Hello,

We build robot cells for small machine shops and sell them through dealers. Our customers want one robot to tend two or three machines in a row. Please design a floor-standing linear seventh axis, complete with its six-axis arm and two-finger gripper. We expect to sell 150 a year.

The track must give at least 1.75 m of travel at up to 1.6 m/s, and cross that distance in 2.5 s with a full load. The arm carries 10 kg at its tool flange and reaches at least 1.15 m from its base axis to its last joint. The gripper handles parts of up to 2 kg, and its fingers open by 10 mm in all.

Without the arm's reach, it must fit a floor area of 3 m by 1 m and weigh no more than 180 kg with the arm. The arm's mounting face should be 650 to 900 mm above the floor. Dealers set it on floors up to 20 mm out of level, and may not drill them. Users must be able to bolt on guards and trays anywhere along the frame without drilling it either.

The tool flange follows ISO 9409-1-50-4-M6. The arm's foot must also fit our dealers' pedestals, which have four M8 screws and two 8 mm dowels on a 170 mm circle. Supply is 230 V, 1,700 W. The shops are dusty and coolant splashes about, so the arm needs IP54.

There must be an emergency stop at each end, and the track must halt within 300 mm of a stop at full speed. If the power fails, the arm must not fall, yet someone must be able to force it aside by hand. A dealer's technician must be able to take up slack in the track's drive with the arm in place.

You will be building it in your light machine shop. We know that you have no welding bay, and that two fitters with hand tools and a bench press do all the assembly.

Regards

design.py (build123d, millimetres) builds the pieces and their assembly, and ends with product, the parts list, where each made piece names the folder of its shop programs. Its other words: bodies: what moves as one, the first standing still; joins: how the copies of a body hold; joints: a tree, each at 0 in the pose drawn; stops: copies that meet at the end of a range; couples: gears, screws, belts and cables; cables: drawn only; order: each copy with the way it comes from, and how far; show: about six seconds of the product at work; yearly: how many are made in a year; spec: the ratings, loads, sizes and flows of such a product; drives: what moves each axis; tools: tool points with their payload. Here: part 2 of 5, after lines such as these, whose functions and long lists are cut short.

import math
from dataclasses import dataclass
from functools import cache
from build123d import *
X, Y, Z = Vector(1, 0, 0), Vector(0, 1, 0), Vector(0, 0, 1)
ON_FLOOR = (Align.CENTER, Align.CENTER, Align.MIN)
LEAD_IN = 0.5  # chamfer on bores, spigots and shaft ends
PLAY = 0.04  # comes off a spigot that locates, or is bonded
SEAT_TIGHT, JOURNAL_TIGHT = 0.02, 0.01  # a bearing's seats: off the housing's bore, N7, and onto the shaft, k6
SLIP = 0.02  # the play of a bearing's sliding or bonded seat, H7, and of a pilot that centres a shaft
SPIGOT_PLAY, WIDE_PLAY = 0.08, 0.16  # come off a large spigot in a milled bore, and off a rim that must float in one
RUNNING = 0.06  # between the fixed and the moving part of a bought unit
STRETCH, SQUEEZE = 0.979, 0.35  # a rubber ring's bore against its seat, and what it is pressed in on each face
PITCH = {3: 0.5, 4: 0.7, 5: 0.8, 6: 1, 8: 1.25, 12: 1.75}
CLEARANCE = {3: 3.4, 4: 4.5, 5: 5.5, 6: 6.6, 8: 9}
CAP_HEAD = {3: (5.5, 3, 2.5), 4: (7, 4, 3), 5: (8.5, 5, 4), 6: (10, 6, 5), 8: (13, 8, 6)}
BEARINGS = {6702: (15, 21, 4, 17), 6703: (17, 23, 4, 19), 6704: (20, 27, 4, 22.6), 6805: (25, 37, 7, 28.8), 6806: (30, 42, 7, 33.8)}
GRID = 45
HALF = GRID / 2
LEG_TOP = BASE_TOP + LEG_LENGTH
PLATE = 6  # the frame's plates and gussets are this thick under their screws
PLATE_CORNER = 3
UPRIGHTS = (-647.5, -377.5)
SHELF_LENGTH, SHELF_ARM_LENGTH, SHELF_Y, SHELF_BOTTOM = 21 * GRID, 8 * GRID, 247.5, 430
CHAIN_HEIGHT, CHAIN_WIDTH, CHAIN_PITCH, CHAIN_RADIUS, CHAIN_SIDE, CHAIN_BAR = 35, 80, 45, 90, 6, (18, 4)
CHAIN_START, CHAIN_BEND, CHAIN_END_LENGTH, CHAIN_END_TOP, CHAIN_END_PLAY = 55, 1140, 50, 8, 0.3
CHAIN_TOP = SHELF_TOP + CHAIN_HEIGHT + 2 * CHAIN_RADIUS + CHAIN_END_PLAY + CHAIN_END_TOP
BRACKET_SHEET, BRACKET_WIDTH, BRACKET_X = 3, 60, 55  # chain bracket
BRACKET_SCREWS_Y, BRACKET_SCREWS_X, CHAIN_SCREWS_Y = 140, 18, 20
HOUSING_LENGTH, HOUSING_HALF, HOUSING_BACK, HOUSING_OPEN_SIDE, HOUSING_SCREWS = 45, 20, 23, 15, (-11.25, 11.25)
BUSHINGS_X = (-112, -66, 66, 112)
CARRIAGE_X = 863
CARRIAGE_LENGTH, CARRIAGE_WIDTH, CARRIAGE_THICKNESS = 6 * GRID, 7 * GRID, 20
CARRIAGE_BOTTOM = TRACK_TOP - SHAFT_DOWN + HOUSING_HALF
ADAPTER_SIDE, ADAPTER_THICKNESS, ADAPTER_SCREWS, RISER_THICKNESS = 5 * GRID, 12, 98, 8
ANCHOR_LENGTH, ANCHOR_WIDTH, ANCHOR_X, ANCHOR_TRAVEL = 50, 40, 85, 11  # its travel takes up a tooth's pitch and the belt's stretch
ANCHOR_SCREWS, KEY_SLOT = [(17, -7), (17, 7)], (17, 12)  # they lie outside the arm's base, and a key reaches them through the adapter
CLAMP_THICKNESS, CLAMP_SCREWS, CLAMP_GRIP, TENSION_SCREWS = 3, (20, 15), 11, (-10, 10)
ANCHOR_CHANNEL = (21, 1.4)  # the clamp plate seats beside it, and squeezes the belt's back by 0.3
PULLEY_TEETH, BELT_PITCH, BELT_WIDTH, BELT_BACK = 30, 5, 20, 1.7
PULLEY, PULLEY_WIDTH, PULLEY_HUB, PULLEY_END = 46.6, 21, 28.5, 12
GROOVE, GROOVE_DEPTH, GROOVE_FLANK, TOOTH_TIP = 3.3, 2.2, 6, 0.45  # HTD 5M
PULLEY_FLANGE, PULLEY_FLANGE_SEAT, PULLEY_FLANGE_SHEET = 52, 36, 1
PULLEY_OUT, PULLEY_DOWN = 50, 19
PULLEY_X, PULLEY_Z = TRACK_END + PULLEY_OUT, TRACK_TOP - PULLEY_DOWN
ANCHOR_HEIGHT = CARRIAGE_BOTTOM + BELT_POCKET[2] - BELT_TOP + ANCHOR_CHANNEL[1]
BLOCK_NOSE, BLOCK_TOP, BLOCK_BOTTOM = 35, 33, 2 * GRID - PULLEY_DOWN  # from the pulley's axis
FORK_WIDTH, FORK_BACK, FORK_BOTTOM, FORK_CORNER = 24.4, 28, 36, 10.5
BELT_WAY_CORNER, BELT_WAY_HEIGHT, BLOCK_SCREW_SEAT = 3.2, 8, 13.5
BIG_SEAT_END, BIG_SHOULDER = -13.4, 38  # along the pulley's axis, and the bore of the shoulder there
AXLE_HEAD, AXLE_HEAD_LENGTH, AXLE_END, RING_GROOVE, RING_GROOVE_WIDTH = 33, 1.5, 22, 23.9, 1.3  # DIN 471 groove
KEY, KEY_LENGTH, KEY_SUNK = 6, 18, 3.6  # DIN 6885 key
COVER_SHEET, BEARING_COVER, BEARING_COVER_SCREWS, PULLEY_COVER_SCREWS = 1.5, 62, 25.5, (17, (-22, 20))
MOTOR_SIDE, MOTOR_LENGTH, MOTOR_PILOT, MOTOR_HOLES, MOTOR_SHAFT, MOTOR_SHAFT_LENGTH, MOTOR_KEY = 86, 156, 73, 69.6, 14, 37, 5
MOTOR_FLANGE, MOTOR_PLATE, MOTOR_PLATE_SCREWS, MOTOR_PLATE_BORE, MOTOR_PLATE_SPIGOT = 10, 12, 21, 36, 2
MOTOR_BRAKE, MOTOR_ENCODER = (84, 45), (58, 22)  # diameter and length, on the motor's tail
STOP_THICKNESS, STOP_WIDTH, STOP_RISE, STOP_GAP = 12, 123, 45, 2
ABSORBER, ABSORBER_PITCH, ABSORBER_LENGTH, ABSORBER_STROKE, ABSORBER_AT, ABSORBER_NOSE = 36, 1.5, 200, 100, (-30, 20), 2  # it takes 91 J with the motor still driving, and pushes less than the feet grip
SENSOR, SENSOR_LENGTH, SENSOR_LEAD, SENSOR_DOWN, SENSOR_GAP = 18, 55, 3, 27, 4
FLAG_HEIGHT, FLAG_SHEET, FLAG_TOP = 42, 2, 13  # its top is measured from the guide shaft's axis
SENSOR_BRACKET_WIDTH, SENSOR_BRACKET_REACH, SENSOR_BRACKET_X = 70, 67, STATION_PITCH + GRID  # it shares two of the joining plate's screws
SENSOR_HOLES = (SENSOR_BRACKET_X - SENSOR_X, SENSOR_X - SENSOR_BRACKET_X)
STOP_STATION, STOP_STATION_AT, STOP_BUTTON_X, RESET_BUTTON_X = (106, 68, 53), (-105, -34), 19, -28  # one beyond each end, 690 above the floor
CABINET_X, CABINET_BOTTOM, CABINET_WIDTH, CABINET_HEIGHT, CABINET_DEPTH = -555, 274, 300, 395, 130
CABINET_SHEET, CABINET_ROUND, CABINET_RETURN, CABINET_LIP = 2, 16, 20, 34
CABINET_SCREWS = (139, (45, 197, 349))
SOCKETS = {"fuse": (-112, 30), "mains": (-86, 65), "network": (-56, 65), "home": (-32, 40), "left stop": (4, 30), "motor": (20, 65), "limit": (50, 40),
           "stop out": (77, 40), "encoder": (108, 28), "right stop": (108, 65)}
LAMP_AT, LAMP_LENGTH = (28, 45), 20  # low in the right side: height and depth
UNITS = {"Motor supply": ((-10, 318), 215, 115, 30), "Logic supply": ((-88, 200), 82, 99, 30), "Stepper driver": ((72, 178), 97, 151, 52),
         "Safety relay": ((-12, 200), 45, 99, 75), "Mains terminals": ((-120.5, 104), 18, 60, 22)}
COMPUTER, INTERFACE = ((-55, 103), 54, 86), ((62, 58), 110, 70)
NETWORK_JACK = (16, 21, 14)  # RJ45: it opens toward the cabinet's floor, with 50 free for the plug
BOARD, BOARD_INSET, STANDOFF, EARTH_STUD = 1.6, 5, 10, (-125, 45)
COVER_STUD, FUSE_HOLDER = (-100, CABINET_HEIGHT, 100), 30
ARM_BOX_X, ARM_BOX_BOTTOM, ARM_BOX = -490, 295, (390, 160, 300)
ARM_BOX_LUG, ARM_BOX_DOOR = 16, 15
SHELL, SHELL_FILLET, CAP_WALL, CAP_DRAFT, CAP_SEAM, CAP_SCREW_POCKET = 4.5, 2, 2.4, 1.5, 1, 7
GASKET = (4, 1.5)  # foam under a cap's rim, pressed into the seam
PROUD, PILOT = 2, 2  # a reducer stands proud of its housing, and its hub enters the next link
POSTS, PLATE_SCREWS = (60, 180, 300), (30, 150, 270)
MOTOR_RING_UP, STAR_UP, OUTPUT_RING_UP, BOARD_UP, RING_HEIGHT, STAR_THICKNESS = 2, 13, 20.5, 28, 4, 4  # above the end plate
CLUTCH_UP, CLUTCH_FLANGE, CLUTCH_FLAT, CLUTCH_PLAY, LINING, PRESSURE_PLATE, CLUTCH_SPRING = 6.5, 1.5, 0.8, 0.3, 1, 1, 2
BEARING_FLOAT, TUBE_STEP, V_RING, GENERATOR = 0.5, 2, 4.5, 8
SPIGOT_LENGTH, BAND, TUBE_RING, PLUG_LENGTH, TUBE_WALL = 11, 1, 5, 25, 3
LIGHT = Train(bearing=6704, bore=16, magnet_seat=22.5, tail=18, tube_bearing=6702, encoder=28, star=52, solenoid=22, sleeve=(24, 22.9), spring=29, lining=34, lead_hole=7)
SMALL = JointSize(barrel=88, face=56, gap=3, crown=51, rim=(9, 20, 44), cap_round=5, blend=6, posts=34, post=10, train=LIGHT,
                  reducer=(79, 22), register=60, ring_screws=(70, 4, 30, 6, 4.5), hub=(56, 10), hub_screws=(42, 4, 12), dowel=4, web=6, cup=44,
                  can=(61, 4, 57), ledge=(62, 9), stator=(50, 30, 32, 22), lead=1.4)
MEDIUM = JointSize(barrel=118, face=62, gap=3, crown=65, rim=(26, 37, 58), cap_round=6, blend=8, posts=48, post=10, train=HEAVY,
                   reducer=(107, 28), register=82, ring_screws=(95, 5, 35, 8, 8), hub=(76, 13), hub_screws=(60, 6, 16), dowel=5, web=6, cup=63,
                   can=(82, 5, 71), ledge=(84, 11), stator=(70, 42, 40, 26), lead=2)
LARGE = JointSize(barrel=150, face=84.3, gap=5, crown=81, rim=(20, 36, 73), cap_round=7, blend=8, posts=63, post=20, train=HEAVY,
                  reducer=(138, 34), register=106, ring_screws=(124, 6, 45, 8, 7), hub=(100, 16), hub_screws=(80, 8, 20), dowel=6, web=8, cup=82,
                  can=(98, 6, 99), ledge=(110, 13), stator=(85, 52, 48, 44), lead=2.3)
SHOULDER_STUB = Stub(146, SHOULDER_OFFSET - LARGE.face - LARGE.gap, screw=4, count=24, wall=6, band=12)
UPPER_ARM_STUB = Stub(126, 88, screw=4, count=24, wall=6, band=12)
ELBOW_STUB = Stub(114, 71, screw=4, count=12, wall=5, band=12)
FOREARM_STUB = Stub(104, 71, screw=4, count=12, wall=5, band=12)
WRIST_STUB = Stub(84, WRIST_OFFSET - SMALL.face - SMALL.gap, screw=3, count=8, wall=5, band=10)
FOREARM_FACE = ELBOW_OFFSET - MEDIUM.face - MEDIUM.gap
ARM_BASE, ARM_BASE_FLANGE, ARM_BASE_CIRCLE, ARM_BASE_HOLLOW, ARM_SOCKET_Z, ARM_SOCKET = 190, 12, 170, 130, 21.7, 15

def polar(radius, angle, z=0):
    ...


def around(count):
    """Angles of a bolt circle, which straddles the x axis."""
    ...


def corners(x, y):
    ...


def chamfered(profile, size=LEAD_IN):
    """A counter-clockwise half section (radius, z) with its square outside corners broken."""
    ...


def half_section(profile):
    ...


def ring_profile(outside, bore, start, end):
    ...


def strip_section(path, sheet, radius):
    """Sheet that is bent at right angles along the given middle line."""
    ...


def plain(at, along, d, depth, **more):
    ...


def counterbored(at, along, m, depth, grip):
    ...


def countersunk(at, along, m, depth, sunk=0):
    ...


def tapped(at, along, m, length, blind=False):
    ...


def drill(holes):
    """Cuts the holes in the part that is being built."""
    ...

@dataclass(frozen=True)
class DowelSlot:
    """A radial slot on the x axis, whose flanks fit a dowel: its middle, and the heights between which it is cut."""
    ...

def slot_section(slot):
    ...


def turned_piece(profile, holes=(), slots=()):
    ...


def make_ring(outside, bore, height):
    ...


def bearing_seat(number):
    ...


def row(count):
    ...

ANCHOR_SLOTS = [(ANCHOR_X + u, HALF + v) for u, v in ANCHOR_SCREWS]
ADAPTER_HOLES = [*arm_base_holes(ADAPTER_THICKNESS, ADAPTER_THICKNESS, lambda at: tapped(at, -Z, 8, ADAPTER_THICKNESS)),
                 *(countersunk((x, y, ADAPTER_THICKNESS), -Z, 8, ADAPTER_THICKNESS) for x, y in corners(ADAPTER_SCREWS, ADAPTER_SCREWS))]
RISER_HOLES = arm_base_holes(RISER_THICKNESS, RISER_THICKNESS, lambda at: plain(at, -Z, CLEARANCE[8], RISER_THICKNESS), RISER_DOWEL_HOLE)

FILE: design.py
def make_adapter_plate():
    with BuildPart() as plate:
        with BuildSketch():
            RectangleRounded(ADAPTER_SIDE, ADAPTER_SIDE, PLATE_CORNER)
            with Locations(*ANCHOR_SLOTS):
                SlotOverall(*KEY_SLOT, mode=Mode.SUBTRACT)
        extrude(amount=ADAPTER_THICKNESS)
        drill(ADAPTER_HOLES)
    return plate.part


def make_riser():
    with BuildPart() as riser:
        Cylinder(ARM_BASE / 2, RISER_THICKNESS, align=ON_FLOOR)
        drill(RISER_HOLES)
    return riser.part


ANCHOR_HOLES = [*(tapped((u, v, ANCHOR_HEIGHT), -Z, 6, ANCHOR_HEIGHT - ANCHOR_CHANNEL[1]) for u, v in ANCHOR_SCREWS),
                *(counterbored((x, y, ANCHOR_HEIGHT), -Z, 3, ANCHOR_HEIGHT, CLAMP_GRIP) for x, y in corners(*CLAMP_SCREWS))]
CLAMP_HOLES = [tapped((x, y, CLAMP_THICKNESS), -Z, 3, CLAMP_THICKNESS) for x, y in corners(*CLAMP_SCREWS)]


def make_belt_anchor():
    with BuildPart() as anchor:
        with BuildSketch():
            RectangleRounded(ANCHOR_LENGTH, ANCHOR_WIDTH, 2)
        extrude(amount=ANCHOR_HEIGHT)
        Box(ANCHOR_LENGTH, *ANCHOR_CHANNEL, align=ON_FLOOR, mode=Mode.SUBTRACT)
        drill(ANCHOR_HOLES)
    return anchor.part


def make_belt_clamp():
    """A stock clamp plate, grooved for the belt's teeth."""
    with BuildPart() as clamp:
        Box(ANCHOR_LENGTH, ANCHOR_WIDTH, CLAMP_THICKNESS, align=ON_FLOOR)
        with BuildSketch(Plane.XY.offset(CLAMP_THICKNESS)):
            with GridLocations(BELT_PITCH, 0, 9, 1):
                Rectangle(GROOVE, BELT_WIDTH + 1)
        extrude(amount=-2, mode=Mode.SUBTRACT)
        drill(CLAMP_HOLES)
    return clamp.part


# ---------------------------------------------------------------- belt drive


def make_belt():
    with BuildPart() as belt:
        with BuildSketch(Plane.XZ):
            SlotCenterToCenter(2 * PULLEY_X, PULLEY + 2 * BELT_BACK)
            SlotCenterToCenter(2 * PULLEY_X, PULLEY, mode=Mode.SUBTRACT)
        extrude(amount=BELT_WIDTH / 2, both=True)
    return belt.part


# An end block's z is the pulley's axis, with the large bearing toward -z; x points away from the beam and y down
BLOCK_SCREWS = [HALF - PULLEY_DOWN, 3 * HALF - PULLEY_DOWN]
BLOCK_SCREW_HOLES = [counterbored((start, y, 0), -X, 8, PULLEY_OUT + start, BLOCK_SCREW_SEAT) for start, y in zip((-FORK_BACK, BLOCK_NOSE), BLOCK_SCREWS)]
BEARING_COVER_HOLES = [polar(BEARING_COVER_SCREWS, a) for a in (90, 180, 270, 0)]
BLOCK_CHEEK = (GRID - FORK_WIDTH) / 2
BLOCK_BIG_SIDE_HOLES = [*(tapped(at - Z * HALF, Z, 3, 6, blind=True) for at in BEARING_COVER_HOLES),
                        *(tapped((x, y, -HALF), Z, 5, BLOCK_CHEEK) for x, y in corners(MOTOR_PLATE_SCREWS, MOTOR_PLATE_SCREWS))]
BLOCK_SMALL_SIDE_HOLES = [tapped(at + Z * HALF, -Z, 3, 6, blind=True) for at in BEARING_COVER_HOLES]
PULLEY_COVER_HOLES = [Vector(BLOCK_NOSE, y, side * PULLEY_COVER_SCREWS[0]) for y in (-27, 60) for side in (-1, 1)]
BLOCK_NOSE_HOLES = [tapped(at, -X, 3, 6, blind=True) for at in PULLEY_COVER_HOLES]
BELT_WAYS = [(PULLEY / 2 + BELT_BACK / 2, BELT_WAY_HEIGHT), (-BLOCK_TOP, 2 * (BLOCK_TOP - PULLEY_DOWN))]  # middle and height: the return, and the open top run, whose floor is level with the beam's top


def make_end_block():
    big, small = bearing_seat(6806), bearing_seat(6805)
    with BuildPart() as block:
        with BuildSketch():
            with Locations(((BLOCK_NOSE - PULLEY_OUT) / 2, (BLOCK_BOTTOM - BLOCK_TOP) / 2)):
                RectangleRounded(BLOCK_NOSE + PULLEY_OUT, BLOCK_BOTTOM + BLOCK_TOP, 1)
        extrude(amount=HALF, both=True)
        with BuildSketch(Plane.YZ.offset(-FORK_BACK)):  # the pulley's pocket, open at the top and the nose
            with Locations((-FORK_BOTTOM, 0)):
                RectangleRounded(4 * FORK_BOTTOM, FORK_WIDTH, FORK_CORNER)
        extrude(amount=2 * GRID, mode=Mode.SUBTRACT)
        with BuildSketch(Plane.YZ.offset(-PULLEY_OUT)):
            for middle, height in BELT_WAYS:
                with Locations((middle, 0)):
                    RectangleRounded(height, FORK_WIDTH, BELT_WAY_CORNER)
        extrude(amount=PULLEY_OUT - FORK_BACK + 1, mode=Mode.SUBTRACT)
        revolve(half_section([(0, -HALF), (big / 2 + LEAD_IN, -HALF), (big / 2, LEAD_IN - HALF), (big / 2, BIG_SEAT_END), (BIG_SHOULDER / 2, BIG_SEAT_END),
                              (BIG_SHOULDER / 2, 0), (small / 2, 0), (small / 2, HALF - LEAD_IN), (small / 2 + LEAD_IN, HALF), (0, HALF)]), Axis.Z, mode=Mode.SUBTRACT)
        drill(BLOCK_SCREW_HOLES + BLOCK_BIG_SIDE_HOLES + BLOCK_SMALL_SIDE_HOLES + BLOCK_NOSE_HOLES)
    return block.part


AXLE = BEARINGS[6805][0]
SMALL_JOURNAL, BIG_JOURNAL = AXLE + JOURNAL_TIGHT, BEARINGS[6806][0] + JOURNAL_TIGHT
PULLEY_BORE = SMALL_JOURNAL + PLAY  # it slides over the small bearing's seat
KEYWAY_TOP = AXLE / 2 - KEY_SUNK + KEY + 0.2
PULLEY_HOLES = [tapped((PULLEY / 2, 0, 0), -X, 5, PULLEY / 2 - KEYWAY_TOP)]


def pulley_section():
    """Toothed bar for 5M belts: round roots, flanks that open outward, and rounded tips."""
    r, lean = GROOVE / 2, math.tan(math.radians(GROOVE_FLANK))
    root = polar(r, 90 + GROOVE_FLANK)
    flank = [(root.X, root.Y), (root.X + GROOVE, root.Y + GROOVE * lean)]
    with BuildSketch() as section:
        Circle(PULLEY / 2)
        with PolarLocations(PULLEY / 2 - GROOVE_DEPTH + r, PULLEY_TEETH):
            Circle(r, mode=Mode.SUBTRACT)
            Polygon(*[(u, -v) for u, v in flank], *flank[::-1], align=None, mode=Mode.SUBTRACT)
        fillet(section.vertices().filter_by(lambda v: math.hypot(v.X, v.Y) > PULLEY / 2 - 0.01), TOOTH_TIP)
    return section.sketch


def make_pulley():
    with BuildPart() as pulley:
        extrude(pulley_section(), PULLEY_WIDTH / 2, both=True)
        Cylinder(PULLEY_FLANGE_SEAT / 2, PULLEY_WIDTH + 2 * PULLEY_FLANGE_SHEET)
        Cylinder(PULLEY_HUB / 2, 2 * PULLEY_END)
        revolve(half_section([(0, -PULLEY_END), (PULLEY_BORE / 2 + LEAD_IN, -PULLEY_END), (PULLEY_BORE / 2, LEAD_IN - PULLEY_END),
                              (PULLEY_BORE / 2, PULLEY_END), (0, PULLEY_END)]), Axis.Z, mode=Mode.SUBTRACT)
        Box(KEYWAY_TOP, KEY, GRID, align=(Align.MIN, Align.CENTER, Align.CENTER), mode=Mode.SUBTRACT)
        drill(PULLEY_HOLES)
    return pulley.part


def make_pulley_flange():
    """Bonded to the pulley's side, it keeps the belt off the block."""
    return make_ring(PULLEY_FLANGE, PULLEY_FLANGE_SEAT + 0.2, PULLEY_FLANGE_SHEET)


BIG_BEARING_START = BIG_SEAT_END - BEARINGS[6806][2]
RING_START = PULLEY_END + BEARINGS[6805][2]
MOTOR_KEYWAY_TOP = MOTOR_SHAFT / 2 + 2.3
AXLE_PROFILE = chamfered([(MOTOR_SHAFT / 2, BIG_BEARING_START - AXLE_HEAD_LENGTH), (AXLE_HEAD / 2, BIG_BEARING_START - AXLE_HEAD_LENGTH),
                          (AXLE_HEAD / 2, BIG_BEARING_START), (BIG_JOURNAL / 2, BIG_BEARING_START), (BIG_JOURNAL / 2, -PULLEY_END),
                          (SMALL_JOURNAL / 2, -PULLEY_END), (SMALL_JOURNAL / 2, AXLE_END), (MOTOR_SHAFT / 2, AXLE_END)])


def make_pulley_shaft():
    """Stepped and hollow: one keyway drives the pulley, and the one opposite takes the motor's key."""
    with BuildPart() as shaft:
        revolve(half_section(AXLE_PROFILE), Axis.Z)
        revolve(half_section(ring_profile(AXLE + 1, RING_GROOVE, RING_START, RING_START + RING_GROOVE_WIDTH)), Axis.Z, mode=Mode.SUBTRACT)
        with BuildSketch(Plane.YZ.offset(AXLE / 2 - KEY_SUNK)):
            SlotOverall(KEY_LENGTH, KEY, rotation=90)
        extrude(amount=KEY, mode=Mode.SUBTRACT)
        Box(MOTOR_KEYWAY_TOP, MOTOR_KEY, 2 * GRID, align=(Align.MAX, Align.CENTER, Align.CENTER), mode=Mode.SUBTRACT)
    return shaft.part


def make_key():
    with BuildPart() as key:
        with BuildSketch(Plane.YZ):
            SlotOverall(KEY_LENGTH, KEY, rotation=90)
        extrude(amount=KEY)
    return key.part


SNAP_RING = 1.2


def make_snap_ring(outside, groove):
    with BuildPart() as ring:
        with BuildSketch():
            Circle(outside / 2)
            Circle(groove / 2, mode=Mode.SUBTRACT)
            Rectangle(outside, 4, align=(Align.MIN, Align.CENTER), mode=Mode.SUBTRACT)
        extrude(amount=SNAP_RING)
    return ring.part


def make_bearing_cover():
    with BuildPart() as cover:
        with BuildSketch():
            Circle(BEARING_COVER / 2)
            with Locations(*BEARING_COVER_HOLES):
                Circle(CLEARANCE[3] / 2, mode=Mode.SUBTRACT)
        extrude(amount=COVER_SHEET)
    return cover.part


PULLEY_COVER_GAP = 1  # over the block's top, so that the bend clears its edge
PULLEY_COVER_PATH = [(BLOCK_NOSE + COVER_SHEET / 2, BLOCK_BOTTOM - 1), (BLOCK_NOSE + COVER_SHEET / 2, -BLOCK_TOP - PULLEY_COVER_GAP - COVER_SHEET / 2),
                     (-PULLEY_OUT, -BLOCK_TOP - PULLEY_COVER_GAP - COVER_SHEET / 2)]


def make_pulley_cover():
    with BuildPart() as cover:
        extrude(strip_section(PULLEY_COVER_PATH, COVER_SHEET, COVER_SHEET), HALF, both=True)
        drill([plain(at, X, CLEARANCE[3], COVER_SHEET) for at in PULLEY_COVER_HOLES])
    return cover.part


MOTOR_PILOT_DEPTH, MOTOR_PLATE_GRIP = 2.5, 4
MOTOR_SPIGOT, SPIGOT_LEAD_IN = bearing_seat(6806) - SLIP, 0.3
MOTOR_PLATE_HOLES = [*(tapped((x, y, MOTOR_PLATE), -Z, 6, MOTOR_PLATE) for x, y in corners(MOTOR_HOLES / 2, MOTOR_HOLES / 2)),
                     *(counterbored((x, y, MOTOR_PLATE - MOTOR_PILOT_DEPTH), -Z, 5, MOTOR_PLATE - MOTOR_PILOT_DEPTH, MOTOR_PLATE_GRIP)
                       for x, y in corners(MOTOR_PLATE_SCREWS, MOTOR_PLATE_SCREWS))]


def make_motor_plate():
    """Its spigot enters the large bearing's seat, and so centres the motor on the pulley's shaft."""
    with BuildPart() as plate:
        with BuildSketch():
            RectangleRounded(MOTOR_SIDE, MOTOR_SIDE, PLATE_CORNER)
            Circle(MOTOR_PLATE_BORE / 2, mode=Mode.SUBTRACT)
        extrude(amount=MOTOR_PLATE)
        revolve(half_section([(MOTOR_PLATE_BORE / 2, -MOTOR_PLATE_SPIGOT), (MOTOR_SPIGOT / 2 - SPIGOT_LEAD_IN, -MOTOR_PLATE_SPIGOT),
                              (MOTOR_SPIGOT / 2, SPIGOT_LEAD_IN - MOTOR_PLATE_SPIGOT), (MOTOR_SPIGOT / 2, 0), (MOTOR_PLATE_BORE / 2, 0)]), Axis.Z)
        revolve(half_section([(0, MOTOR_PLATE - MOTOR_PILOT_DEPTH), (MOTOR_PILOT / 2, MOTOR_PLATE - MOTOR_PILOT_DEPTH), (MOTOR_PILOT / 2, MOTOR_PLATE - LEAD_IN),
                              (MOTOR_PILOT / 2 + LEAD_IN, MOTOR_PLATE), (0, MOTOR_PLATE)]), Axis.Z, mode=Mode.SUBTRACT)
        drill(MOTOR_PLATE_HOLES)
    return plate.part


def make_stepper_stator():
    """The flange lies on z = 0, the shaft points to -z; the brake and the encoder stand on its tail."""
    with BuildPart() as motor:
        with BuildSketch():
            RectangleRounded(MOTOR_SIDE, MOTOR_SIDE, 4)
        extrude(amount=MOTOR_LENGTH)
        with BuildSketch(Plane.XY.offset(MOTOR_FLANGE)):
            with Locations(*corners(MOTOR_HOLES / 2 + 5, MOTOR_HOLES / 2 + 5)):
                RectangleRounded(23, 23, 6)
        extrude(amount=MOTOR_LENGTH, mode=Mode.SUBTRACT)
        with Locations((0, 0, MOTOR_LENGTH)):
            Cylinder(MOTOR_BRAKE[0] / 2, MOTOR_BRAKE[1], align=ON_FLOOR)
            Cylinder(MOTOR_ENCODER[0] / 2, MOTOR_BRAKE[1] + MOTOR_ENCODER[1], align=ON_FLOOR)
        Cylinder((MOTOR_PILOT - PLAY) / 2, 2, align=(Align.CENTER, Align.CENTER, Align.MAX))
        revolve(half_section([(0, -2), (MOTOR_SHAFT / 2 + 0.03, -2), (MOTOR_SHAFT / 2 + 0.03, 14), (25, 14), (25, MOTOR_LENGTH - 14), (0, MOTOR_LENGTH - 14)]), Axis.Z, mode=Mode.SUBTRACT)
        drill([plain((x, y, MOTOR_FLANGE), -Z, CLEARANCE[6], MOTOR_FLANGE) for x, y in corners(MOTOR_HOLES / 2, MOTOR_HOLES / 2)])
    return motor.part


def make_stepper_rotor():
    r = (MOTOR_SHAFT - PLAY) / 2
    with BuildPart() as rotor:
        revolve(half_section([(0, -MOTOR_SHAFT_LENGTH), (r - 0.5, -MOTOR_SHAFT_LENGTH), (r, 0.5 - MOTOR_SHAFT_LENGTH), (r, 14.05), (24.9, 14.05),
                              (24.9, MOTOR_LENGTH - 14.05), (0, MOTOR_LENGTH - 14.05)]), Axis.Z)
        with Locations((0, 0, 2 - MOTOR_SHAFT_LENGTH)):
            Box(MOTOR_KEYWAY_TOP - 0.3, MOTOR_KEY - 0.02, 25, align=(Align.MIN, Align.CENTER, Align.MIN))
    return rotor.part


STOP_STATION_SCREWS = [Vector(0, way * (STOP_STATION[1] / 2 + 11), PLATE) for way in (-1, 1)]
STOP_HOLES = [plain((*ABSORBER_AT, STOP_THICKNESS), -Z, ABSORBER - ABSORBER_PITCH, STOP_THICKNESS, thread=ABSORBER, length=STOP_THICKNESS, pitch=ABSORBER_PITCH),
              *(tapped((STOP_STATION_AT[0], STOP_STATION_AT[1] + at.Y, STOP_THICKNESS), -Z, 8, STOP_THICKNESS) for at in STOP_STATION_SCREWS)]


def end_stop_outline():
    """Its origin is the top edge of the track, where the two beams meet."""
    with BuildSketch() as outline:
        with Locations((-STOP_GAP, STOP_RISE)):
            RectangleRounded(STOP_WIDTH, STOP_RISE + 2 * GRID, PLATE_CORNER, align=Align.MAX)
        with Locations((-HALF, -HALF), (-HALF, -3 * HALF)):
            Circle(CLEARANCE[8] / 2, mode=Mode.SUBTRACT)
    return outline.sketch


def make_end_stop():
    with BuildPart() as stop:
        extrude(end_stop_outline(), STOP_THICKNESS, dir=Z)
        drill(STOP_HOLES)
    return stop.part


ABSORBER_BUTTON, ABSORBER_ROD, ABSORBER_PISTON = (16, 6), 8, (14, 16, 24)  # diameter and length; diameter; diameter, start and end


def make_absorber():
    """Its nose lies on z = 0, and is the carriage's last stop."""
    button, rod, (piston, start, end) = ABSORBER_BUTTON[0] / 2 + 0.5, (ABSORBER_ROD + RUNNING) / 2, ABSORBER_PISTON
    room, floor, thread_end = (piston + RUNNING) / 2, end + ABSORBER_STROKE, ABSORBER_LENGTH - 10
    return turned_piece([(button, 0), (ABSORBER / 2 - LEAD_IN, 0), (ABSORBER / 2, LEAD_IN), (ABSORBER / 2, thread_end), (11, thread_end), (11, ABSORBER_LENGTH), (0, ABSORBER_LENGTH),
                         (0, floor), (room, floor), (room, start), (rod, start), (rod, ABSORBER_BUTTON[1] + 1), (button, ABSORBER_BUTTON[1] + 1)])


def make_absorber_plunger():
    (button, length), rod, (piston, start, end) = ABSORBER_BUTTON, ABSORBER_ROD / 2, ABSORBER_PISTON
    tip = -ABSORBER_STROKE
    return turned_piece(chamfered([(0, tip), (button / 2, tip), (button / 2, tip + length), (rod, tip + length), (rod, start), (piston / 2, start), (piston / 2, end), (0, end)]))


FLAG_SCREWS = [(way * (BUSHINGS_X[-1] + HOUSING_SCREWS[0]), 0) for way in (-1, 1)]


def make_sensor_flag():
    """Screwed to the backs of the rear bushings' housings."""
    with BuildPart() as flag:
        with BuildSketch():
            with Locations((0, FLAG_TOP - FLAG_HEIGHT / 2)):
                RectangleRounded(CARRIAGE_LENGTH, FLAG_HEIGHT, PLATE_CORNER)
            with Locations(*FLAG_SCREWS):
                Circle(CLEARANCE[8] / 2, mode=Mode.SUBTRACT)
        extrude(amount=FLAG_SHEET)
    return flag.part


# The bracket's x runs rearward from the joining plate's face and its y up from the beam's lower slot; either end of the track takes the inner of its two holes
SENSOR_UP, SENSOR_BRACKET_STEP = 3 * HALF - SENSOR_DOWN, 17.5
SENSOR_BRACKET_PATH = [(BRACKET_SHEET / 2, -15), (BRACKET_SHEET / 2, SENSOR_BRACKET_STEP), (SENSOR_BRACKET_REACH + BRACKET_SHEET / 2, SENSOR_BRACKET_STEP),
                       (SENSOR_BRACKET_REACH + BRACKET_SHEET / 2, SENSOR_UP + 16)]
SENSOR_BRACKET_HOLES = [*((Vector(0, 0, z), CLEARANCE[8]) for z in row(2)), *((Vector(SENSOR_BRACKET_REACH, SENSOR_UP, z), SENSOR + 0.5) for z in SENSOR_HOLES)]


def make_sensor_bracket():
    with BuildPart() as bracket:
        extrude(strip_section(SENSOR_BRACKET_PATH, BRACKET_SHEET, BRACKET_SHEET), SENSOR_BRACKET_WIDTH / 2, both=True)
        drill([plain(at, X, d, BRACKET_SHEET) for at, d in SENSOR_BRACKET_HOLES])
    return bracket.part


def make_sensor():
    with BuildPart() as sensor:
        revolve(half_section(chamfered([(0, 0), (SENSOR / 2, 0), (SENSOR / 2, SENSOR_LENGTH - 10), (6, SENSOR_LENGTH - 10), (6, SENSOR_LENGTH), (0, SENSOR_LENGTH)])), Axis.Z)
    return sensor.part


# ---------------------------------------------------------------- drag chain

CHAIN_MOVING_END = CARRIAGE_X + BRACKET_X - CHAIN_END_LENGTH / 2
CHAIN_FIXED_SCREWS = [Vector(CHAIN_START + CHAIN_END_LENGTH / 2 - CHAIN_BEND, y, -CHAIN_RADIUS - CHAIN_HEIGHT / 2 + PLATE) for y in row(2)]
CHAIN_END_HOLES = [tapped((0, side * CHAIN_SCREWS_Y, 0), -Z, 6, CHAIN_END_TOP) for side in (-1, 1)]


def chain_link(run):
    """Place and heading in the chain's plane, so far along it from the bend's start."""
    angle = min(max(run / CHAIN_RADIUS, 0), math.pi)
    straight = run - angle * CHAIN_RADIUS
    x = CHAIN_RADIUS * math.sin(angle) + straight * math.cos(angle)
    return Location((x, -CHAIN_RADIUS * math.cos(angle)), math.degrees(angle))


def make_drag_chain():
    """Side links, crossbars and the fixed end, about the middle of the bend."""
    first, last = CHAIN_START - CHAIN_BEND, CHAIN_MOVING_END - CHAIN_BEND
    start, end = first + CHAIN_END_LENGTH, math.pi * CHAIN_RADIUS - last - CHAIN_END_LENGTH
    pivots = [start + k * CHAIN_PITCH for k in range(int((end - start) / CHAIN_PITCH) + 1)]
    outer, inner, half = CHAIN_RADIUS + CHAIN_HEIGHT / 2, CHAIN_RADIUS - CHAIN_HEIGHT / 2, CHAIN_HEIGHT / 2
    with BuildSketch() as side:
        Circle(outer)
        Circle(inner, mode=Mode.SUBTRACT)
        Rectangle(2 * outer, 3 * outer, align=(Align.MAX, Align.CENTER), mode=Mode.SUBTRACT)
        for reach, z in ((first, -CHAIN_RADIUS), (last, CHAIN_RADIUS)):
            with Locations((reach / 2, z)):
                Rectangle(-reach, CHAIN_HEIGHT)
        with Locations(*map(chain_link, pivots)):
            Polygon((0, 7), (4, half + 1), (-4, half + 1), align=None, mode=Mode.SUBTRACT)
            Circle(4, mode=Mode.SUBTRACT)
    with BuildSketch() as bars:
        with Locations(*[chain_link(run + CHAIN_PITCH / 2) * Pos(0, way * (half - CHAIN_BAR[1] / 2 - 0.6)) for run in pivots[:-1] for way in (-1, 1)]):
            Rectangle(*CHAIN_BAR)
        with Locations((first + CHAIN_END_LENGTH / 2, PLATE / 2 - outer)):
            Rectangle(CHAIN_END_LENGTH, PLATE)
    with BuildPart() as chain:
        for way in (-1, 1):
            extrude(Plane.XZ.offset(way * (CHAIN_WIDTH - CHAIN_SIDE) / 2) * side.sketch, CHAIN_SIDE / 2, both=True)
        extrude(Plane.XZ.offset(CHAIN_SIDE - CHAIN_WIDTH / 2) * bars.sketch, CHAIN_WIDTH - 2 * CHAIN_SIDE, dir=-Y)
        drill([plain(at, -Z, CLEARANCE[8], PLATE) for at in CHAIN_FIXED_SCREWS])
    return chain.part


def make_chain_end():
    """The chain's moving end, a saddle over the last link; its top lies on z = 0."""
    below = (Align.CENTER, Align.CENTER, Align.MAX)
    with BuildPart() as saddle:
        Box(CHAIN_END_LENGTH, CHAIN_WIDTH + CHAIN_SIDE, CHAIN_HEIGHT + CHAIN_END_TOP, align=below)
        with Locations((0, 0, -CHAIN_END_TOP)):
            Box(CHAIN_END_LENGTH, CHAIN_WIDTH + 2 * CHAIN_END_PLAY, CHAIN_HEIGHT, align=below, mode=Mode.SUBTRACT)
        drill(CHAIN_END_HOLES)
    return saddle.part


# The bracket's x runs rearward from the track's middle and its y up from the carriage's underside
BRACKET_DROP = CHAIN_TOP - CARRIAGE_BOTTOM + BRACKET_SHEET / 2
BRACKET_PATH = [(BRACKET_SCREWS_Y - 15, -BRACKET_SHEET / 2), (BRACKET_SCREWS_Y + 35, -BRACKET_SHEET / 2),
                (BRACKET_SCREWS_Y + 35, BRACKET_DROP), (SHELF_Y + CHAIN_WIDTH / 2, BRACKET_DROP)]
BRACKET_HOLES = [*(Vector(BRACKET_SCREWS_Y, 0, side * BRACKET_SCREWS_X) for side in (-1, 1)),
                 *(Vector(SHELF_Y + side * CHAIN_SCREWS_Y, BRACKET_DROP + BRACKET_SHEET / 2, 0) for side in (-1, 1))]


def make_chain_bracket():
    with BuildPart() as bracket:
        extrude(strip_section(BRACKET_PATH, BRACKET_SHEET, BRACKET_SHEET), BRACKET_WIDTH / 2, both=True)
        drill([plain(at, -Y, CLEARANCE[6], BRACKET_SHEET) for at in BRACKET_HOLES])
    return bracket.part


# ---------------------------------------------------------------- cabinets; the controller's back lies on z = 0, its floor on y = 0

CHASSIS_DEPTH, CHASSIS_TOP, CHASSIS_BOTTOM = CABINET_DEPTH - CABINET_SHEET, CABINET_HEIGHT - CABINET_SHEET, 2 * CABINET_SHEET
CHASSIS_FLOOR = CABINET_DEPTH - CABINET_LIP - 1
RETURN_START, RETURN_END = CHASSIS_BOTTOM + CABINET_ROUND + 6, CHASSIS_TOP - CABINET_ROUND - 6
COVER_SCREWS = [(side * CABINET_SCREWS[0], y) for side in (-1, 1) for y in CABINET_SCREWS[1]]
HANGING_SCREWS = [(-90, LEG_TOP + HALF - CABINET_BOTTOM), (90, LEG_TOP + HALF - CABINET_BOTTOM), (UPRIGHTS[0] - CABINET_X, 40)]
CLINCH_HOLE, STANDOFF_HOLE, SOCKET_THREAD = 5.4, 4.2, 16


def unit_screws(name):
    (x, y), width, height, depth = UNITS[name]
    shift = 30 * (abs(x - UPRIGHTS[0] + CABINET_X) < 27)
    return [(shift, way * (height / 2 - 20)) for way in (-1, 1)]


def board_screws(board):
    return corners(board[1] / 2 - BOARD_INSET, board[2] / 2 - BOARD_INSET)


CHASSIS_BACK_HOLES = [(EARTH_STUD, 4), *((at, CLEARANCE[8]) for at in HANGING_SCREWS),
                      *(((UNITS[name][0][0] + x, UNITS[name][0][1] + y), CLEARANCE[4]) for name in UNITS for x, y in unit_screws(name)),
                      *(((board[0][0] + x, board[0][1] + y), STANDOFF_HOLE) for board in (COMPUTER, INTERFACE) for x, y in board_screws(board))]
VENT, VENTS = (60, 5), [(64, start + 12 * k) for start in (50, 270) for k in range(7)]  # inlet and outlet in the left side


def make_controller_chassis():
    t = CABINET_SHEET
    side = [(CABINET_WIDTH / 2 - t / 2, t / 2), (CABINET_WIDTH / 2 - t / 2, CHASSIS_DEPTH - t / 2), (CABINET_WIDTH / 2 - CABINET_RETURN, CHASSIS_DEPTH - t / 2)]
    with BuildPart() as chassis:
        extrude(Plane.XZ.offset(-CHASSIS_BOTTOM) * strip_section([(-x, z) for x, z in side[::-1]] + side, t, t), CHASSIS_TOP - CHASSIS_BOTTOM, dir=Y)
        with BuildSketch(Plane.YZ) as flank:  # the sides follow the cover's bends, and the returns stop short of them
            Polygon((CHASSIS_BOTTOM, -1), (CHASSIS_TOP, -1), (CHASSIS_TOP, CHASSIS_DEPTH - 2 * t), (RETURN_END, CHASSIS_DEPTH - 2 * t), (RETURN_END, CABINET_DEPTH),
                    (RETURN_START, CABINET_DEPTH), (RETURN_START, CHASSIS_DEPTH - 2 * t), (CHASSIS_BOTTOM, CHASSIS_DEPTH - 2 * t), align=None)
            fillet(flank.vertices().filter_by(lambda v: v.Y > 0 and not RETURN_START - 1 < v.X < RETURN_END + 1), CABINET_ROUND - 2)
        extrude(amount=CABINET_WIDTH, both=True, mode=Mode.INTERSECT)
        extrude(Plane.YZ * strip_section([(CHASSIS_BOTTOM + 5, t / 2), (t / 2, t / 2), (t / 2, CHASSIS_FLOOR)], t, t), CABINET_WIDTH / 2 - 3 * t, both=True)
        drill([plain(at, Z, d, t) for at, d in CHASSIS_BACK_HOLES]
              + [plain((x, y, CHASSIS_DEPTH), -Z, CLINCH_HOLE, t) for x, y in COVER_SCREWS]
              + [plain((x, 0, z), Y, SOCKET_THREAD + 0.4, t) for x, z in SOCKETS.values()] + [plain((CABINET_WIDTH / 2, *LAMP_AT), -X, SOCKET_THREAD + 0.4, t)])
        with BuildSketch(Plane.YZ.offset(-CABINET_WIDTH / 2)):
            with Locations(*[(y, z) for z, y in VENTS]):
                SlotOverall(*VENT, rotation=90)
        extrude(amount=t, mode=Mode.SUBTRACT)
    return chassis.part


CABINET_COVER_PATH = [(CABINET_HEIGHT - CABINET_SHEET / 2, 0), (CABINET_HEIGHT - CABINET_SHEET / 2, CABINET_DEPTH - CABINET_SHEET / 2),
                      (CABINET_SHEET / 2, CABINET_DEPTH - CABINET_SHEET / 2), (CABINET_SHEET / 2, CABINET_DEPTH - CABINET_LIP)]


def make_controller_cover():
    with BuildPart() as cover:
        extrude(Plane.YZ * strip_section(CABINET_COVER_PATH, CABINET_SHEET, CABINET_ROUND), CABINET_WIDTH / 2, both=True)
        drill([plain((x, y, CABINET_DEPTH), -Z, CLEARANCE[4], CABINET_SHEET) for x, y in COVER_SCREWS] + [plain(COVER_STUD, -Y, 4, CABINET_SHEET)])
    return cover.part


def unit_holes(name):
    return [tapped(at, Z, 4, 8, blind=True) for at in unit_screws(name)]

def make_unit(name):
    """A boxed supply, driver or relay, with its terminal strip along the lower edge."""
    middle, width, height, depth = UNITS[name]
    with BuildPart() as unit:
        Box(width, height, depth, align=ON_FLOOR)
        with Locations((0, -height / 2, depth)):
            Box(width - 8, 16, 16, mode=Mode.SUBTRACT)
        drill(unit_holes(name))
    return unit.part


def bare_board(board):
    with BuildSketch() as outline:
        RectangleRounded(board[1], board[2], PLATE_CORNER)
        with Locations(*board_screws(board)):
            Circle(1.6, mode=Mode.SUBTRACT)
    return outline.sketch


def make_interface_board():
    with BuildPart() as board:
        extrude(bare_board(INTERFACE), BOARD, dir=Z)
    return board.part


def make_computer():
    edge = -COMPUTER[2] / 2
    with BuildPart() as computer:
        extrude(bare_board(COMPUTER), BOARD, dir=Z)
        for at, size in (((0, edge + NETWORK_JACK[1] / 2), NETWORK_JACK), ((0, 0), (15, 15, 3)), ((23, 0), (5, 58, 10)), ((-23, 0), (5, 58, 10))):  # network jack, processor, headers
            with Locations(at):
                Box(*size, align=ON_FLOOR)
        with Locations((0, edge, NETWORK_JACK[2] / 2)):
            Box(12, 28, 8, mode=Mode.SUBTRACT)
    return computer.part


ARM_BOX_SCREWS = [Vector(x - ARM_BOX_X, PLATE, z) for x in UPRIGHTS for z in (-ARM_BOX_LUG, ARM_BOX[2] + ARM_BOX_LUG)]
ARM_BOX_PORTS = {"arm": (152, 110), "mains": (-60, 110), "stop": (-20, 110), "network": (20, 110)}


def make_arm_box():
    """The arm's control box, bought closed; its back lies on y = 0."""
    width, depth, height = ARM_BOX
    with BuildPart() as box:
        Box(width, depth, height, align=(Align.CENTER, Align.MIN, Align.MIN))
        fillet(box.edges().filter_by(Axis.Z), 5)
        with Locations(*[(at.X, 0, at.Z + math.copysign(4, height / 2 - at.Z)) for at in ARM_BOX_SCREWS]):
            Box(30, PLATE, 2 * ARM_BOX_LUG, align=(Align.CENTER, Align.MIN, Align.CENTER))
        with Locations((width / 2 - 36, 0, height - 66)):  # louvred vent
            Box(46, 6, 48)
            with Locations(*[(0, -3, z) for z in (-14, 0, 14)]):
                Box(40, 12, 9, mode=Mode.SUBTRACT)
        with Locations((width / 2, depth / 2, height - 72)):  # fan filter, with its slats
            Box(16, 120, 120)
            with Locations(*[(8, 0, 14 * k) for k in range(-3, 4)]):
                Box(8, 100, 7, mode=Mode.SUBTRACT)
        with BuildSketch(Plane.XZ.offset(ARM_BOX_DOOR - depth)):  # the door's seam
            with Locations((0, height / 2)):
                Rectangle(width + 2, height + 2)
                Rectangle(width - 4, height - 4, mode=Mode.SUBTRACT)
        extrude(amount=1.5, mode=Mode.SUBTRACT)
        with Locations(*[(x, y, 0) for x, y in ARM_BOX_PORTS.values()]):
            Cylinder(9, 30)
        with Locations((*ARM_BOX_PORTS["arm"], -35)):
            Cone(9, 14, 50)
        drill([plain(at, -Y, CLEARANCE[8], PLATE) for at in ARM_BOX_SCREWS])
    return box.part


MAINS_PLUG, MAINS_PLUG_LENGTH = 36, 45


def make_mains_plug():
    """CEE 7/7: two 4.8 pins, 19 apart."""
    with BuildPart() as plug:
        revolve(half_section([(0, 0), (6, 0), (9, 18), (MAINS_PLUG / 2, 27), (MAINS_PLUG / 2, MAINS_PLUG_LENGTH), (0, MAINS_PLUG_LENGTH)]), Axis.Z)
        with Locations((-9.5, 0, MAINS_PLUG_LENGTH), (9.5, 0, MAINS_PLUG_LENGTH)):
            Cylinder(2.4, 19, align=ON_FLOOR)
    return plug.part


def make_stop_station():
    length, width, height = STOP_STATION
    with BuildPart() as station:
        with BuildSketch():
            RectangleRounded(length, width, 6)
        extrude(amount=height)
        Box(30, width + 44, PLATE, align=ON_FLOOR)
        drill([plain(at, -Z, CLEARANCE[8], PLATE) for at in STOP_STATION_SCREWS])
    return station.part


def make_stop_button():
    return turned_piece([(0, 0), (14, 0), (14, 19), (20, 21), (20, 27), (12, 32), (0, 33)])


def make_reset_button():
    return turned_piece([(0, 0), (14, 0), (14, 11), (11, 11), (11, 10), (0, 10)])


# ---------------------------------------------------------------- arm housings: z is the joint's axis, with the cap on top; the stub points along x


def above_rim(size, lift=0):
    """All that lies over a housing's sloping rim."""
    r, (low, middle, high) = size.radius, size.rim
    with BuildPart() as room:
        with BuildSketch(Plane.XZ):
            with BuildLine():
                arc = ThreePointArc((-r - 0.5, low + lift), (0, middle + lift), (r - 1, high + lift))
                beyond = arc @ 1 + (arc % 1) * 40
                Polyline(arc @ 1, beyond, (beyond.X, 3 * r), (-3 * r, 3 * r), (-3 * r, low + lift), arc @ 0)
            make_face()
        extrude(amount=2 * r, both=True)
    return room.part


def housing_skin(size, stub, bottom, top, reach):
    """Barrel and stub with the blend between them."""
    with BuildPart() as skin:
        with Locations((0, 0, bottom)):
            Cylinder(size.radius, top - bottom, rotation=(0, 0, 180), align=ON_FLOOR)
        with BuildSketch(Plane.YZ):
            Circle(stub.diameter / 2)
        extrude(amount=reach)
        fillet(skin.edges().filter_by(lambda e: e.geom_type not in (GeomType.LINE, GeomType.CIRCLE)), size.blend)
    return skin.part


def stub_hollow(size, stub, floor, reach):
    """The stub's cored inside; it opens into the barrel above the given floor."""
    with BuildPart() as hollow:
        with BuildSketch(Plane.YZ):
            Circle(stub.bore / 2 - 2)
        extrude(amount=reach)
        with Locations((0, 0, floor)):
            Cylinder(size.radius, size.barrel, rotation=(0, 0, 180), align=(Align.CENTER, Align.CENTER, Align.MAX), mode=Mode.SUBTRACT)
    return hollow.part


def barrel_hollow(size, top):
    """Half section of the reducer's bore, the ledge that it is screwed to, and the room behind."""
    bore, ledge, room = size.reducer[0] / 2, size.ledge[0] / 2, size.radius - SHELL
    start, end = size.front + size.ledge_start, size.front + size.ledge_end
    return [(0, -size.face), (bore + LEAD_IN, -size.face), (bore, LEAD_IN - size.face), (bore, start), (ledge, start), (ledge, end), (room, end), (room, top), (0, top)]


def cored_section(size, profile, floor):
    """A barrel's hollow, rounded where the shell meets the floor."""
    with BuildSketch() as section:
        Polygon(*profile, align=None)
        fillet(section.vertices().sort_by_distance((size.radius - SHELL, floor))[0], SHELL_FILLET)
    return Plane.XZ * section.sketch


def stub_screws(stub):
    """Mouths and ways of the radial screws, which the band covers."""
    ways = [Vector(0, *tuple(polar(1, a))[:2]) for a in around(stub.count)]
    return [(X * (stub.length - stub.band / 2) + way * (stub.diameter / 2 - BAND), way) for way in ways]


SCREW_SUNK = 0.3


def stub_holes(stub):
    return [countersunk(at, -way, stub.screw, stub.wall, SCREW_SUNK) for at, way in stub_screws(stub)]


def ledge_holes(size):
    circle, m, length, count, sunk = size.ring_screws
    return [tapped(polar(circle / 2, a, size.front + size.ledge_start), Z, m, size.ledge[1]) for a in around(count)]


def housing(size, stub, face, hollow, floor, holes, slots=()):
    end, bore, seat = stub.length, stub.bore / 2, stub.diameter / 2 - BAND
    with BuildPart() as shell:
        add(housing_skin(size, stub, -face - 20, size.crown + 20, end + 20))
        split(bisect_by=Plane.XY.offset(-face), keep=Keep.TOP)
        add(above_rim(size), mode=Mode.SUBTRACT)
        revolve(cored_section(size, hollow, floor), Axis.Z, mode=Mode.SUBTRACT)
        add(stub_hollow(size, stub, floor, end + 1), mode=Mode.SUBTRACT)
        with BuildSketch():  # the stub's end: spigot bore, face and the band's seat
            Polygon((end - SPIGOT_LENGTH, 0), (end + 30, 0), (end + 30, seat + 15), (end - stub.band, seat + 15), (end - stub.band, seat), (end, seat),
                    (end, bore + LEAD_IN), (end - LEAD_IN, bore), (end - SPIGOT_LENGTH, bore), align=None)
        revolve(axis=Axis.X, mode=Mode.SUBTRACT)
        drill(holes + stub_holes(stub))
        for slot in slots:
            extrude(slot_section(slot), slot.top - slot.bottom, dir=Z, mode=Mode.SUBTRACT)
    return shell.part


def joint_housing(size, stub):
    return housing(size, stub, size.face, barrel_hollow(size, size.crown + 30), size.front + size.ledge_end, ledge_holes(size))


def make_shoulder_housing():
    return joint_housing(LARGE, SHOULDER_STUB)


def make_upper_arm_housing():
    return joint_housing(LARGE, UPPER_ARM_STUB)


def make_elbow_housing():
    return joint_housing(MEDIUM, ELBOW_STUB)


def make_wrist_housing():
    return joint_housing(SMALL, WRIST_STUB)


def hub_holes(size, z, way, sink=0):
    """Clearance holes in a web that is screwed to a reducer's hub."""
    circle, m, length = size.hub_screws
    return [plain(polar(circle / 2, a, z), way, CLEARANCE[m], size.web, sink=sink) for a in around(8)]


def hub_slot(size, bottom):
    """The pilot centres a web on its hub, and the dowel only clocks it."""
    return DowelSlot(size.dowel, size.hub_screws[0] / 2, bottom, bottom + size.web)


def cable_way(size):
    return size.train.cable_tube + 6


FOREARM_FLOOR = -FOREARM_FACE + PILOT + MEDIUM.web
FOREARM_HOLLOW = [(0, -FOREARM_FACE), (MEDIUM.hub[0] / 2 + LEAD_IN, -FOREARM_FACE), (MEDIUM.hub[0] / 2, LEAD_IN - FOREARM_FACE), (MEDIUM.hub[0] / 2, PILOT - FOREARM_FACE),
                  (cable_way(MEDIUM) / 2, PILOT - FOREARM_FACE), (cable_way(MEDIUM) / 2, FOREARM_FLOOR), (MEDIUM.radius - SHELL, FOREARM_FLOOR),
                  (MEDIUM.radius - SHELL, MEDIUM.crown + 30), (0, MEDIUM.crown + 30)]
FOREARM_HOLES = [*hub_holes(MEDIUM, PILOT - FOREARM_FACE, Z), *(tapped(polar(MEDIUM.posts, a, -FOREARM_FACE), Z, 3, PILOT + MEDIUM.web) for a in POSTS)]
FOREARM_SLOT = hub_slot(MEDIUM, PILOT - FOREARM_FACE)


def make_forearm_housing():
    """The elbow's passive half: it holds no drive, and is screwed to the elbow's hub from inside."""
    return housing(MEDIUM, FOREARM_STUB, FOREARM_FACE, FOREARM_HOLLOW, FOREARM_FLOOR, FOREARM_HOLES, [FOREARM_SLOT])


def cap_body(size, inset, bottom):
    """A cap's drafted, round-edged outside, or the same shape set in by so much."""
    lean = math.tan(math.radians(CAP_DRAFT))
    r, top = size.radius - inset, size.crown - inset
    with BuildPart() as body:
        revolve(half_section([(0, bottom), (r + lean * (size.rim[0] - bottom), bottom), (r - lean * (top - size.rim[0]), top), (0, top)]), Axis.Z)
        fillet(body.edges().filter_by(GeomType.CIRCLE).sort_by(Axis.Z)[-1], size.cap_round - inset)
    return body.part.rotate(Axis.Z, 180)


def cap_pockets(size, wall):
    """The three screw pockets, grown by a wall's thickness."""
    floor = size.cap_seat + CAP_WALL - wall
    with BuildPart() as pockets:
        with Locations(*[polar(size.posts, a, floor) for a in POSTS]):
            Cone(CAP_SCREW_POCKET / 2 + wall * 0.6, CAP_SCREW_POCKET / 2 + wall * 0.6 + 0.5, 15, align=ON_FLOOR)
    return pockets.part


def joint_cap(size):
    with BuildPart() as room:
        add(cap_body(size, CAP_WALL, -1))
        add(cap_pockets(size, CAP_WALL), mode=Mode.SUBTRACT)
    with BuildPart() as cap:
        add(cap_body(size, 0, 0))
        add(room.part, mode=Mode.SUBTRACT)
        add(above_rim(size, CAP_SEAM), mode=Mode.INTERSECT)
        add(cap_pockets(size, 0), mode=Mode.SUBTRACT)
        drill([plain(polar(size.posts, a, size.cap_seat), Z, CLEARANCE[3], CAP_WALL) for a in POSTS])
    return cap.part


def make_cap_gasket(size):
    """Foam strip, stuck along the housing's rim."""
    width, height = GASKET
    with BuildPart() as gasket:
        Cylinder(size.radius - 0.3, size.crown, rotation=(0, 0, 180), align=ON_FLOOR)
        Cylinder(size.radius - 0.3 - width, size.crown, rotation=(0, 0, 180), align=ON_FLOOR, mode=Mode.SUBTRACT)
        add(above_rim(size), mode=Mode.INTERSECT)
        add(above_rim(size, height), mode=Mode.SUBTRACT)
    return gasket.part


def make_small_cap():
    return joint_cap(SMALL)


def make_medium_cap():
    return joint_cap(MEDIUM)


def make_large_cap():
    return joint_cap(LARGE)


# ---------------------------------------------------------------- inside a joint; z = 0 is the reducer's front face

ROLLER = 2


def reducer_hub_holes(size):
    circle, m, length = size.hub_screws
    return [tapped(polar(circle / 2, a, -size.gap), Z, m, length - size.web + 2 * PITCH[m], blind=True) for a in around(8)]


def make_reducer_ring(size):
    """Circular spline and the output bearing's outer ring."""
    (outside, length), (circle, m, screw, count, sunk) = size.reducer, size.ring_screws
    hub, cup, race = size.hub[0] / 2 + RUNNING, size.cup / 2 + RUNNING, size.hub[1] / 2
    r, register, floor = (outside - PLAY) / 2, size.register / 2, length - PILOT - 0.5
    with BuildPart() as ring:
        revolve(half_section([(hub, 0), (r, 0), (r, length), (register, length), (register, floor), (cup, floor), (cup, length - 8), (hub, length - 8),
                              (hub, race + ROLLER + RUNNING), (hub + ROLLER, race + ROLLER + RUNNING), (hub + ROLLER, race - ROLLER - RUNNING), (hub, race - ROLLER - RUNNING)]), Axis.Z)
        drill([plain(polar(circle / 2, a), Z, CLEARANCE[m], length, recess=CAP_HEAD[m][0] + 0.6, recess_depth=sunk) for a in around(count)])
    return ring.part


def make_reducer_output(size):
    """Output hub with the flexspline's cup."""
    hub, end, cup, race, bore = (size.hub[0] - PLAY) / 2, size.hub[1], size.cup / 2, size.hub[1] / 2, size.train.cable_tube / 2
    way, step, seal_seat = size.train.tube_bore / 2, TUBE_STEP - size.gap, size.generator - V_RING
    with BuildPart() as output:
        revolve(half_section([(way, -size.gap), (hub - LEAD_IN, -size.gap), (hub, LEAD_IN - size.gap), (hub, race - ROLLER), (hub + ROLLER, race - ROLLER),
                              (hub + ROLLER, race + ROLLER), (hub, race + ROLLER), (hub, end), (cup, end), (cup, size.reducer[1] - 1),
                              (cup - 0.8, size.reducer[1] - 1), (cup - 0.8, end), (bore + 6, end), (bore + 6, seal_seat), (bore, seal_seat), (bore, step), (way, step)]), Axis.Z)
        drill([*reducer_hub_holes(size), plain(polar(size.hub_screws[0] / 2, 0, -size.gap), Z, size.dowel, size.dowel + 1, blind=True)])
    return output.part


def make_wave_generator(size):
    """Its hub holds the front bearing's inner ring against the shaft's shoulder."""
    r, bore, hub, end = size.cup / 2 - 0.8 - RUNNING, size.train.nose / 2, BEARINGS[size.train.bearing][3] / 2 - 0.2, size.generator + GENERATOR
    return turned_piece(chamfered([(bore, size.generator), (r, size.generator), (r, end), (hub, end), (hub, size.front_bearing), (bore, size.front_bearing)], 0.3))


def make_v_ring(train):
    """Sits on the cable tube; its lip wipes the wave generator's face at z = 0, and keeps the grease out of the hollow rotor."""
    r = train.cable_tube / 2
    return turned_piece([(r * STRETCH, -V_RING), (r + 4, -V_RING), (r + 4, -2.5), (r + 1.5, -2.5), (r + 5, -0.4), (r + 5, SQUEEZE), (r + 4.3, SQUEEZE), (r * STRETCH, -1.8)])


def sliding_seat(number):
    return BEARINGS[number][1] + SLIP


def can_profile(size):
    """The spigot that enters the reducer and the front bearing's seat are cut in one chucking; the rim floats in the housing."""
    seat, seat_end, spigot = sliding_seat(size.train.bearing) / 2, size.front_bearing + size.bearing_width, (size.register - SLIP) / 2
    (diameter, flange, end), start, stator = size.can, size.reducer[1], size.stator[0] / 2
    shoulder, wall, rim = BEARINGS[size.train.bearing][1] / 2 - 1.5, seat_end + 2, (size.reducer[0] - WIDE_PLAY) / 2
    return chamfered([(seat, start), (spigot - 4, start), (spigot - 4, start - PILOT), (spigot, start - PILOT), (spigot, start), (rim, start), (rim, start + flange),
                      (diameter / 2, start + flange), (diameter / 2, end), (stator, end), (stator, size.stator[2]), (stator - 2, size.stator[2]), (stator - 2, wall),
                      (shoulder, wall), (shoulder, seat_end), (seat, seat_end)])


def can_holes(size):
    circle, m, length, count, sunk = size.ring_screws
    return [*(plain(polar(circle / 2, a, size.reducer[1]), Z, CLEARANCE[m], size.can[1]) for a in around(count)),
            *(tapped(polar(size.can_screws, a, size.can[2]), -Z, 3, 8, blind=True) for a in PLATE_SCREWS)]


def make_small_motor_can():
    return turned_piece(can_profile(SMALL), can_holes(SMALL))


def make_medium_motor_can():
    return turned_piece(can_profile(MEDIUM), can_holes(MEDIUM))


def make_large_motor_can():
    return turned_piece(can_profile(LARGE), can_holes(LARGE))


def make_stator(size):
    """Laminations with a winding head at the rear end."""
    outside, bore, start, length = size.stator
    r, b = (outside - PLAY) / 2, bore / 2
    return turned_piece([(b, start), (r - LEAD_IN, start), (r, start + LEAD_IN), (r, start + length - 3), (r - 2, start + length - 3), (r - 2, start + length),
                         (b + 1, start + length), (b + 1, start + length - 3), (b, start + length - 3)])


def make_magnet_rotor(size):
    outside, bore, start, length = size.stator
    return turned_piece(chamfered(ring_profile(bore - 1, size.train.magnet_seat, start + 1, start + length - 3)))


# The clutch's stack, above the end plate
CLUTCH_TOP = STAR_UP + STAR_THICKNESS + LINING + CLUTCH_FLANGE
PRESSURE_PLATE_UP = STAR_UP - LINING - PRESSURE_PLATE
CLUTCH_RING_UP = PRESSURE_PLATE_UP - CLUTCH_SPRING - SNAP_RING
CLUTCH_FLAT_END = STAR_UP - LINING / 2
TUBE_BEARING_UP = CLUTCH_TOP - BEARINGS[LIGHT.tube_bearing][2]
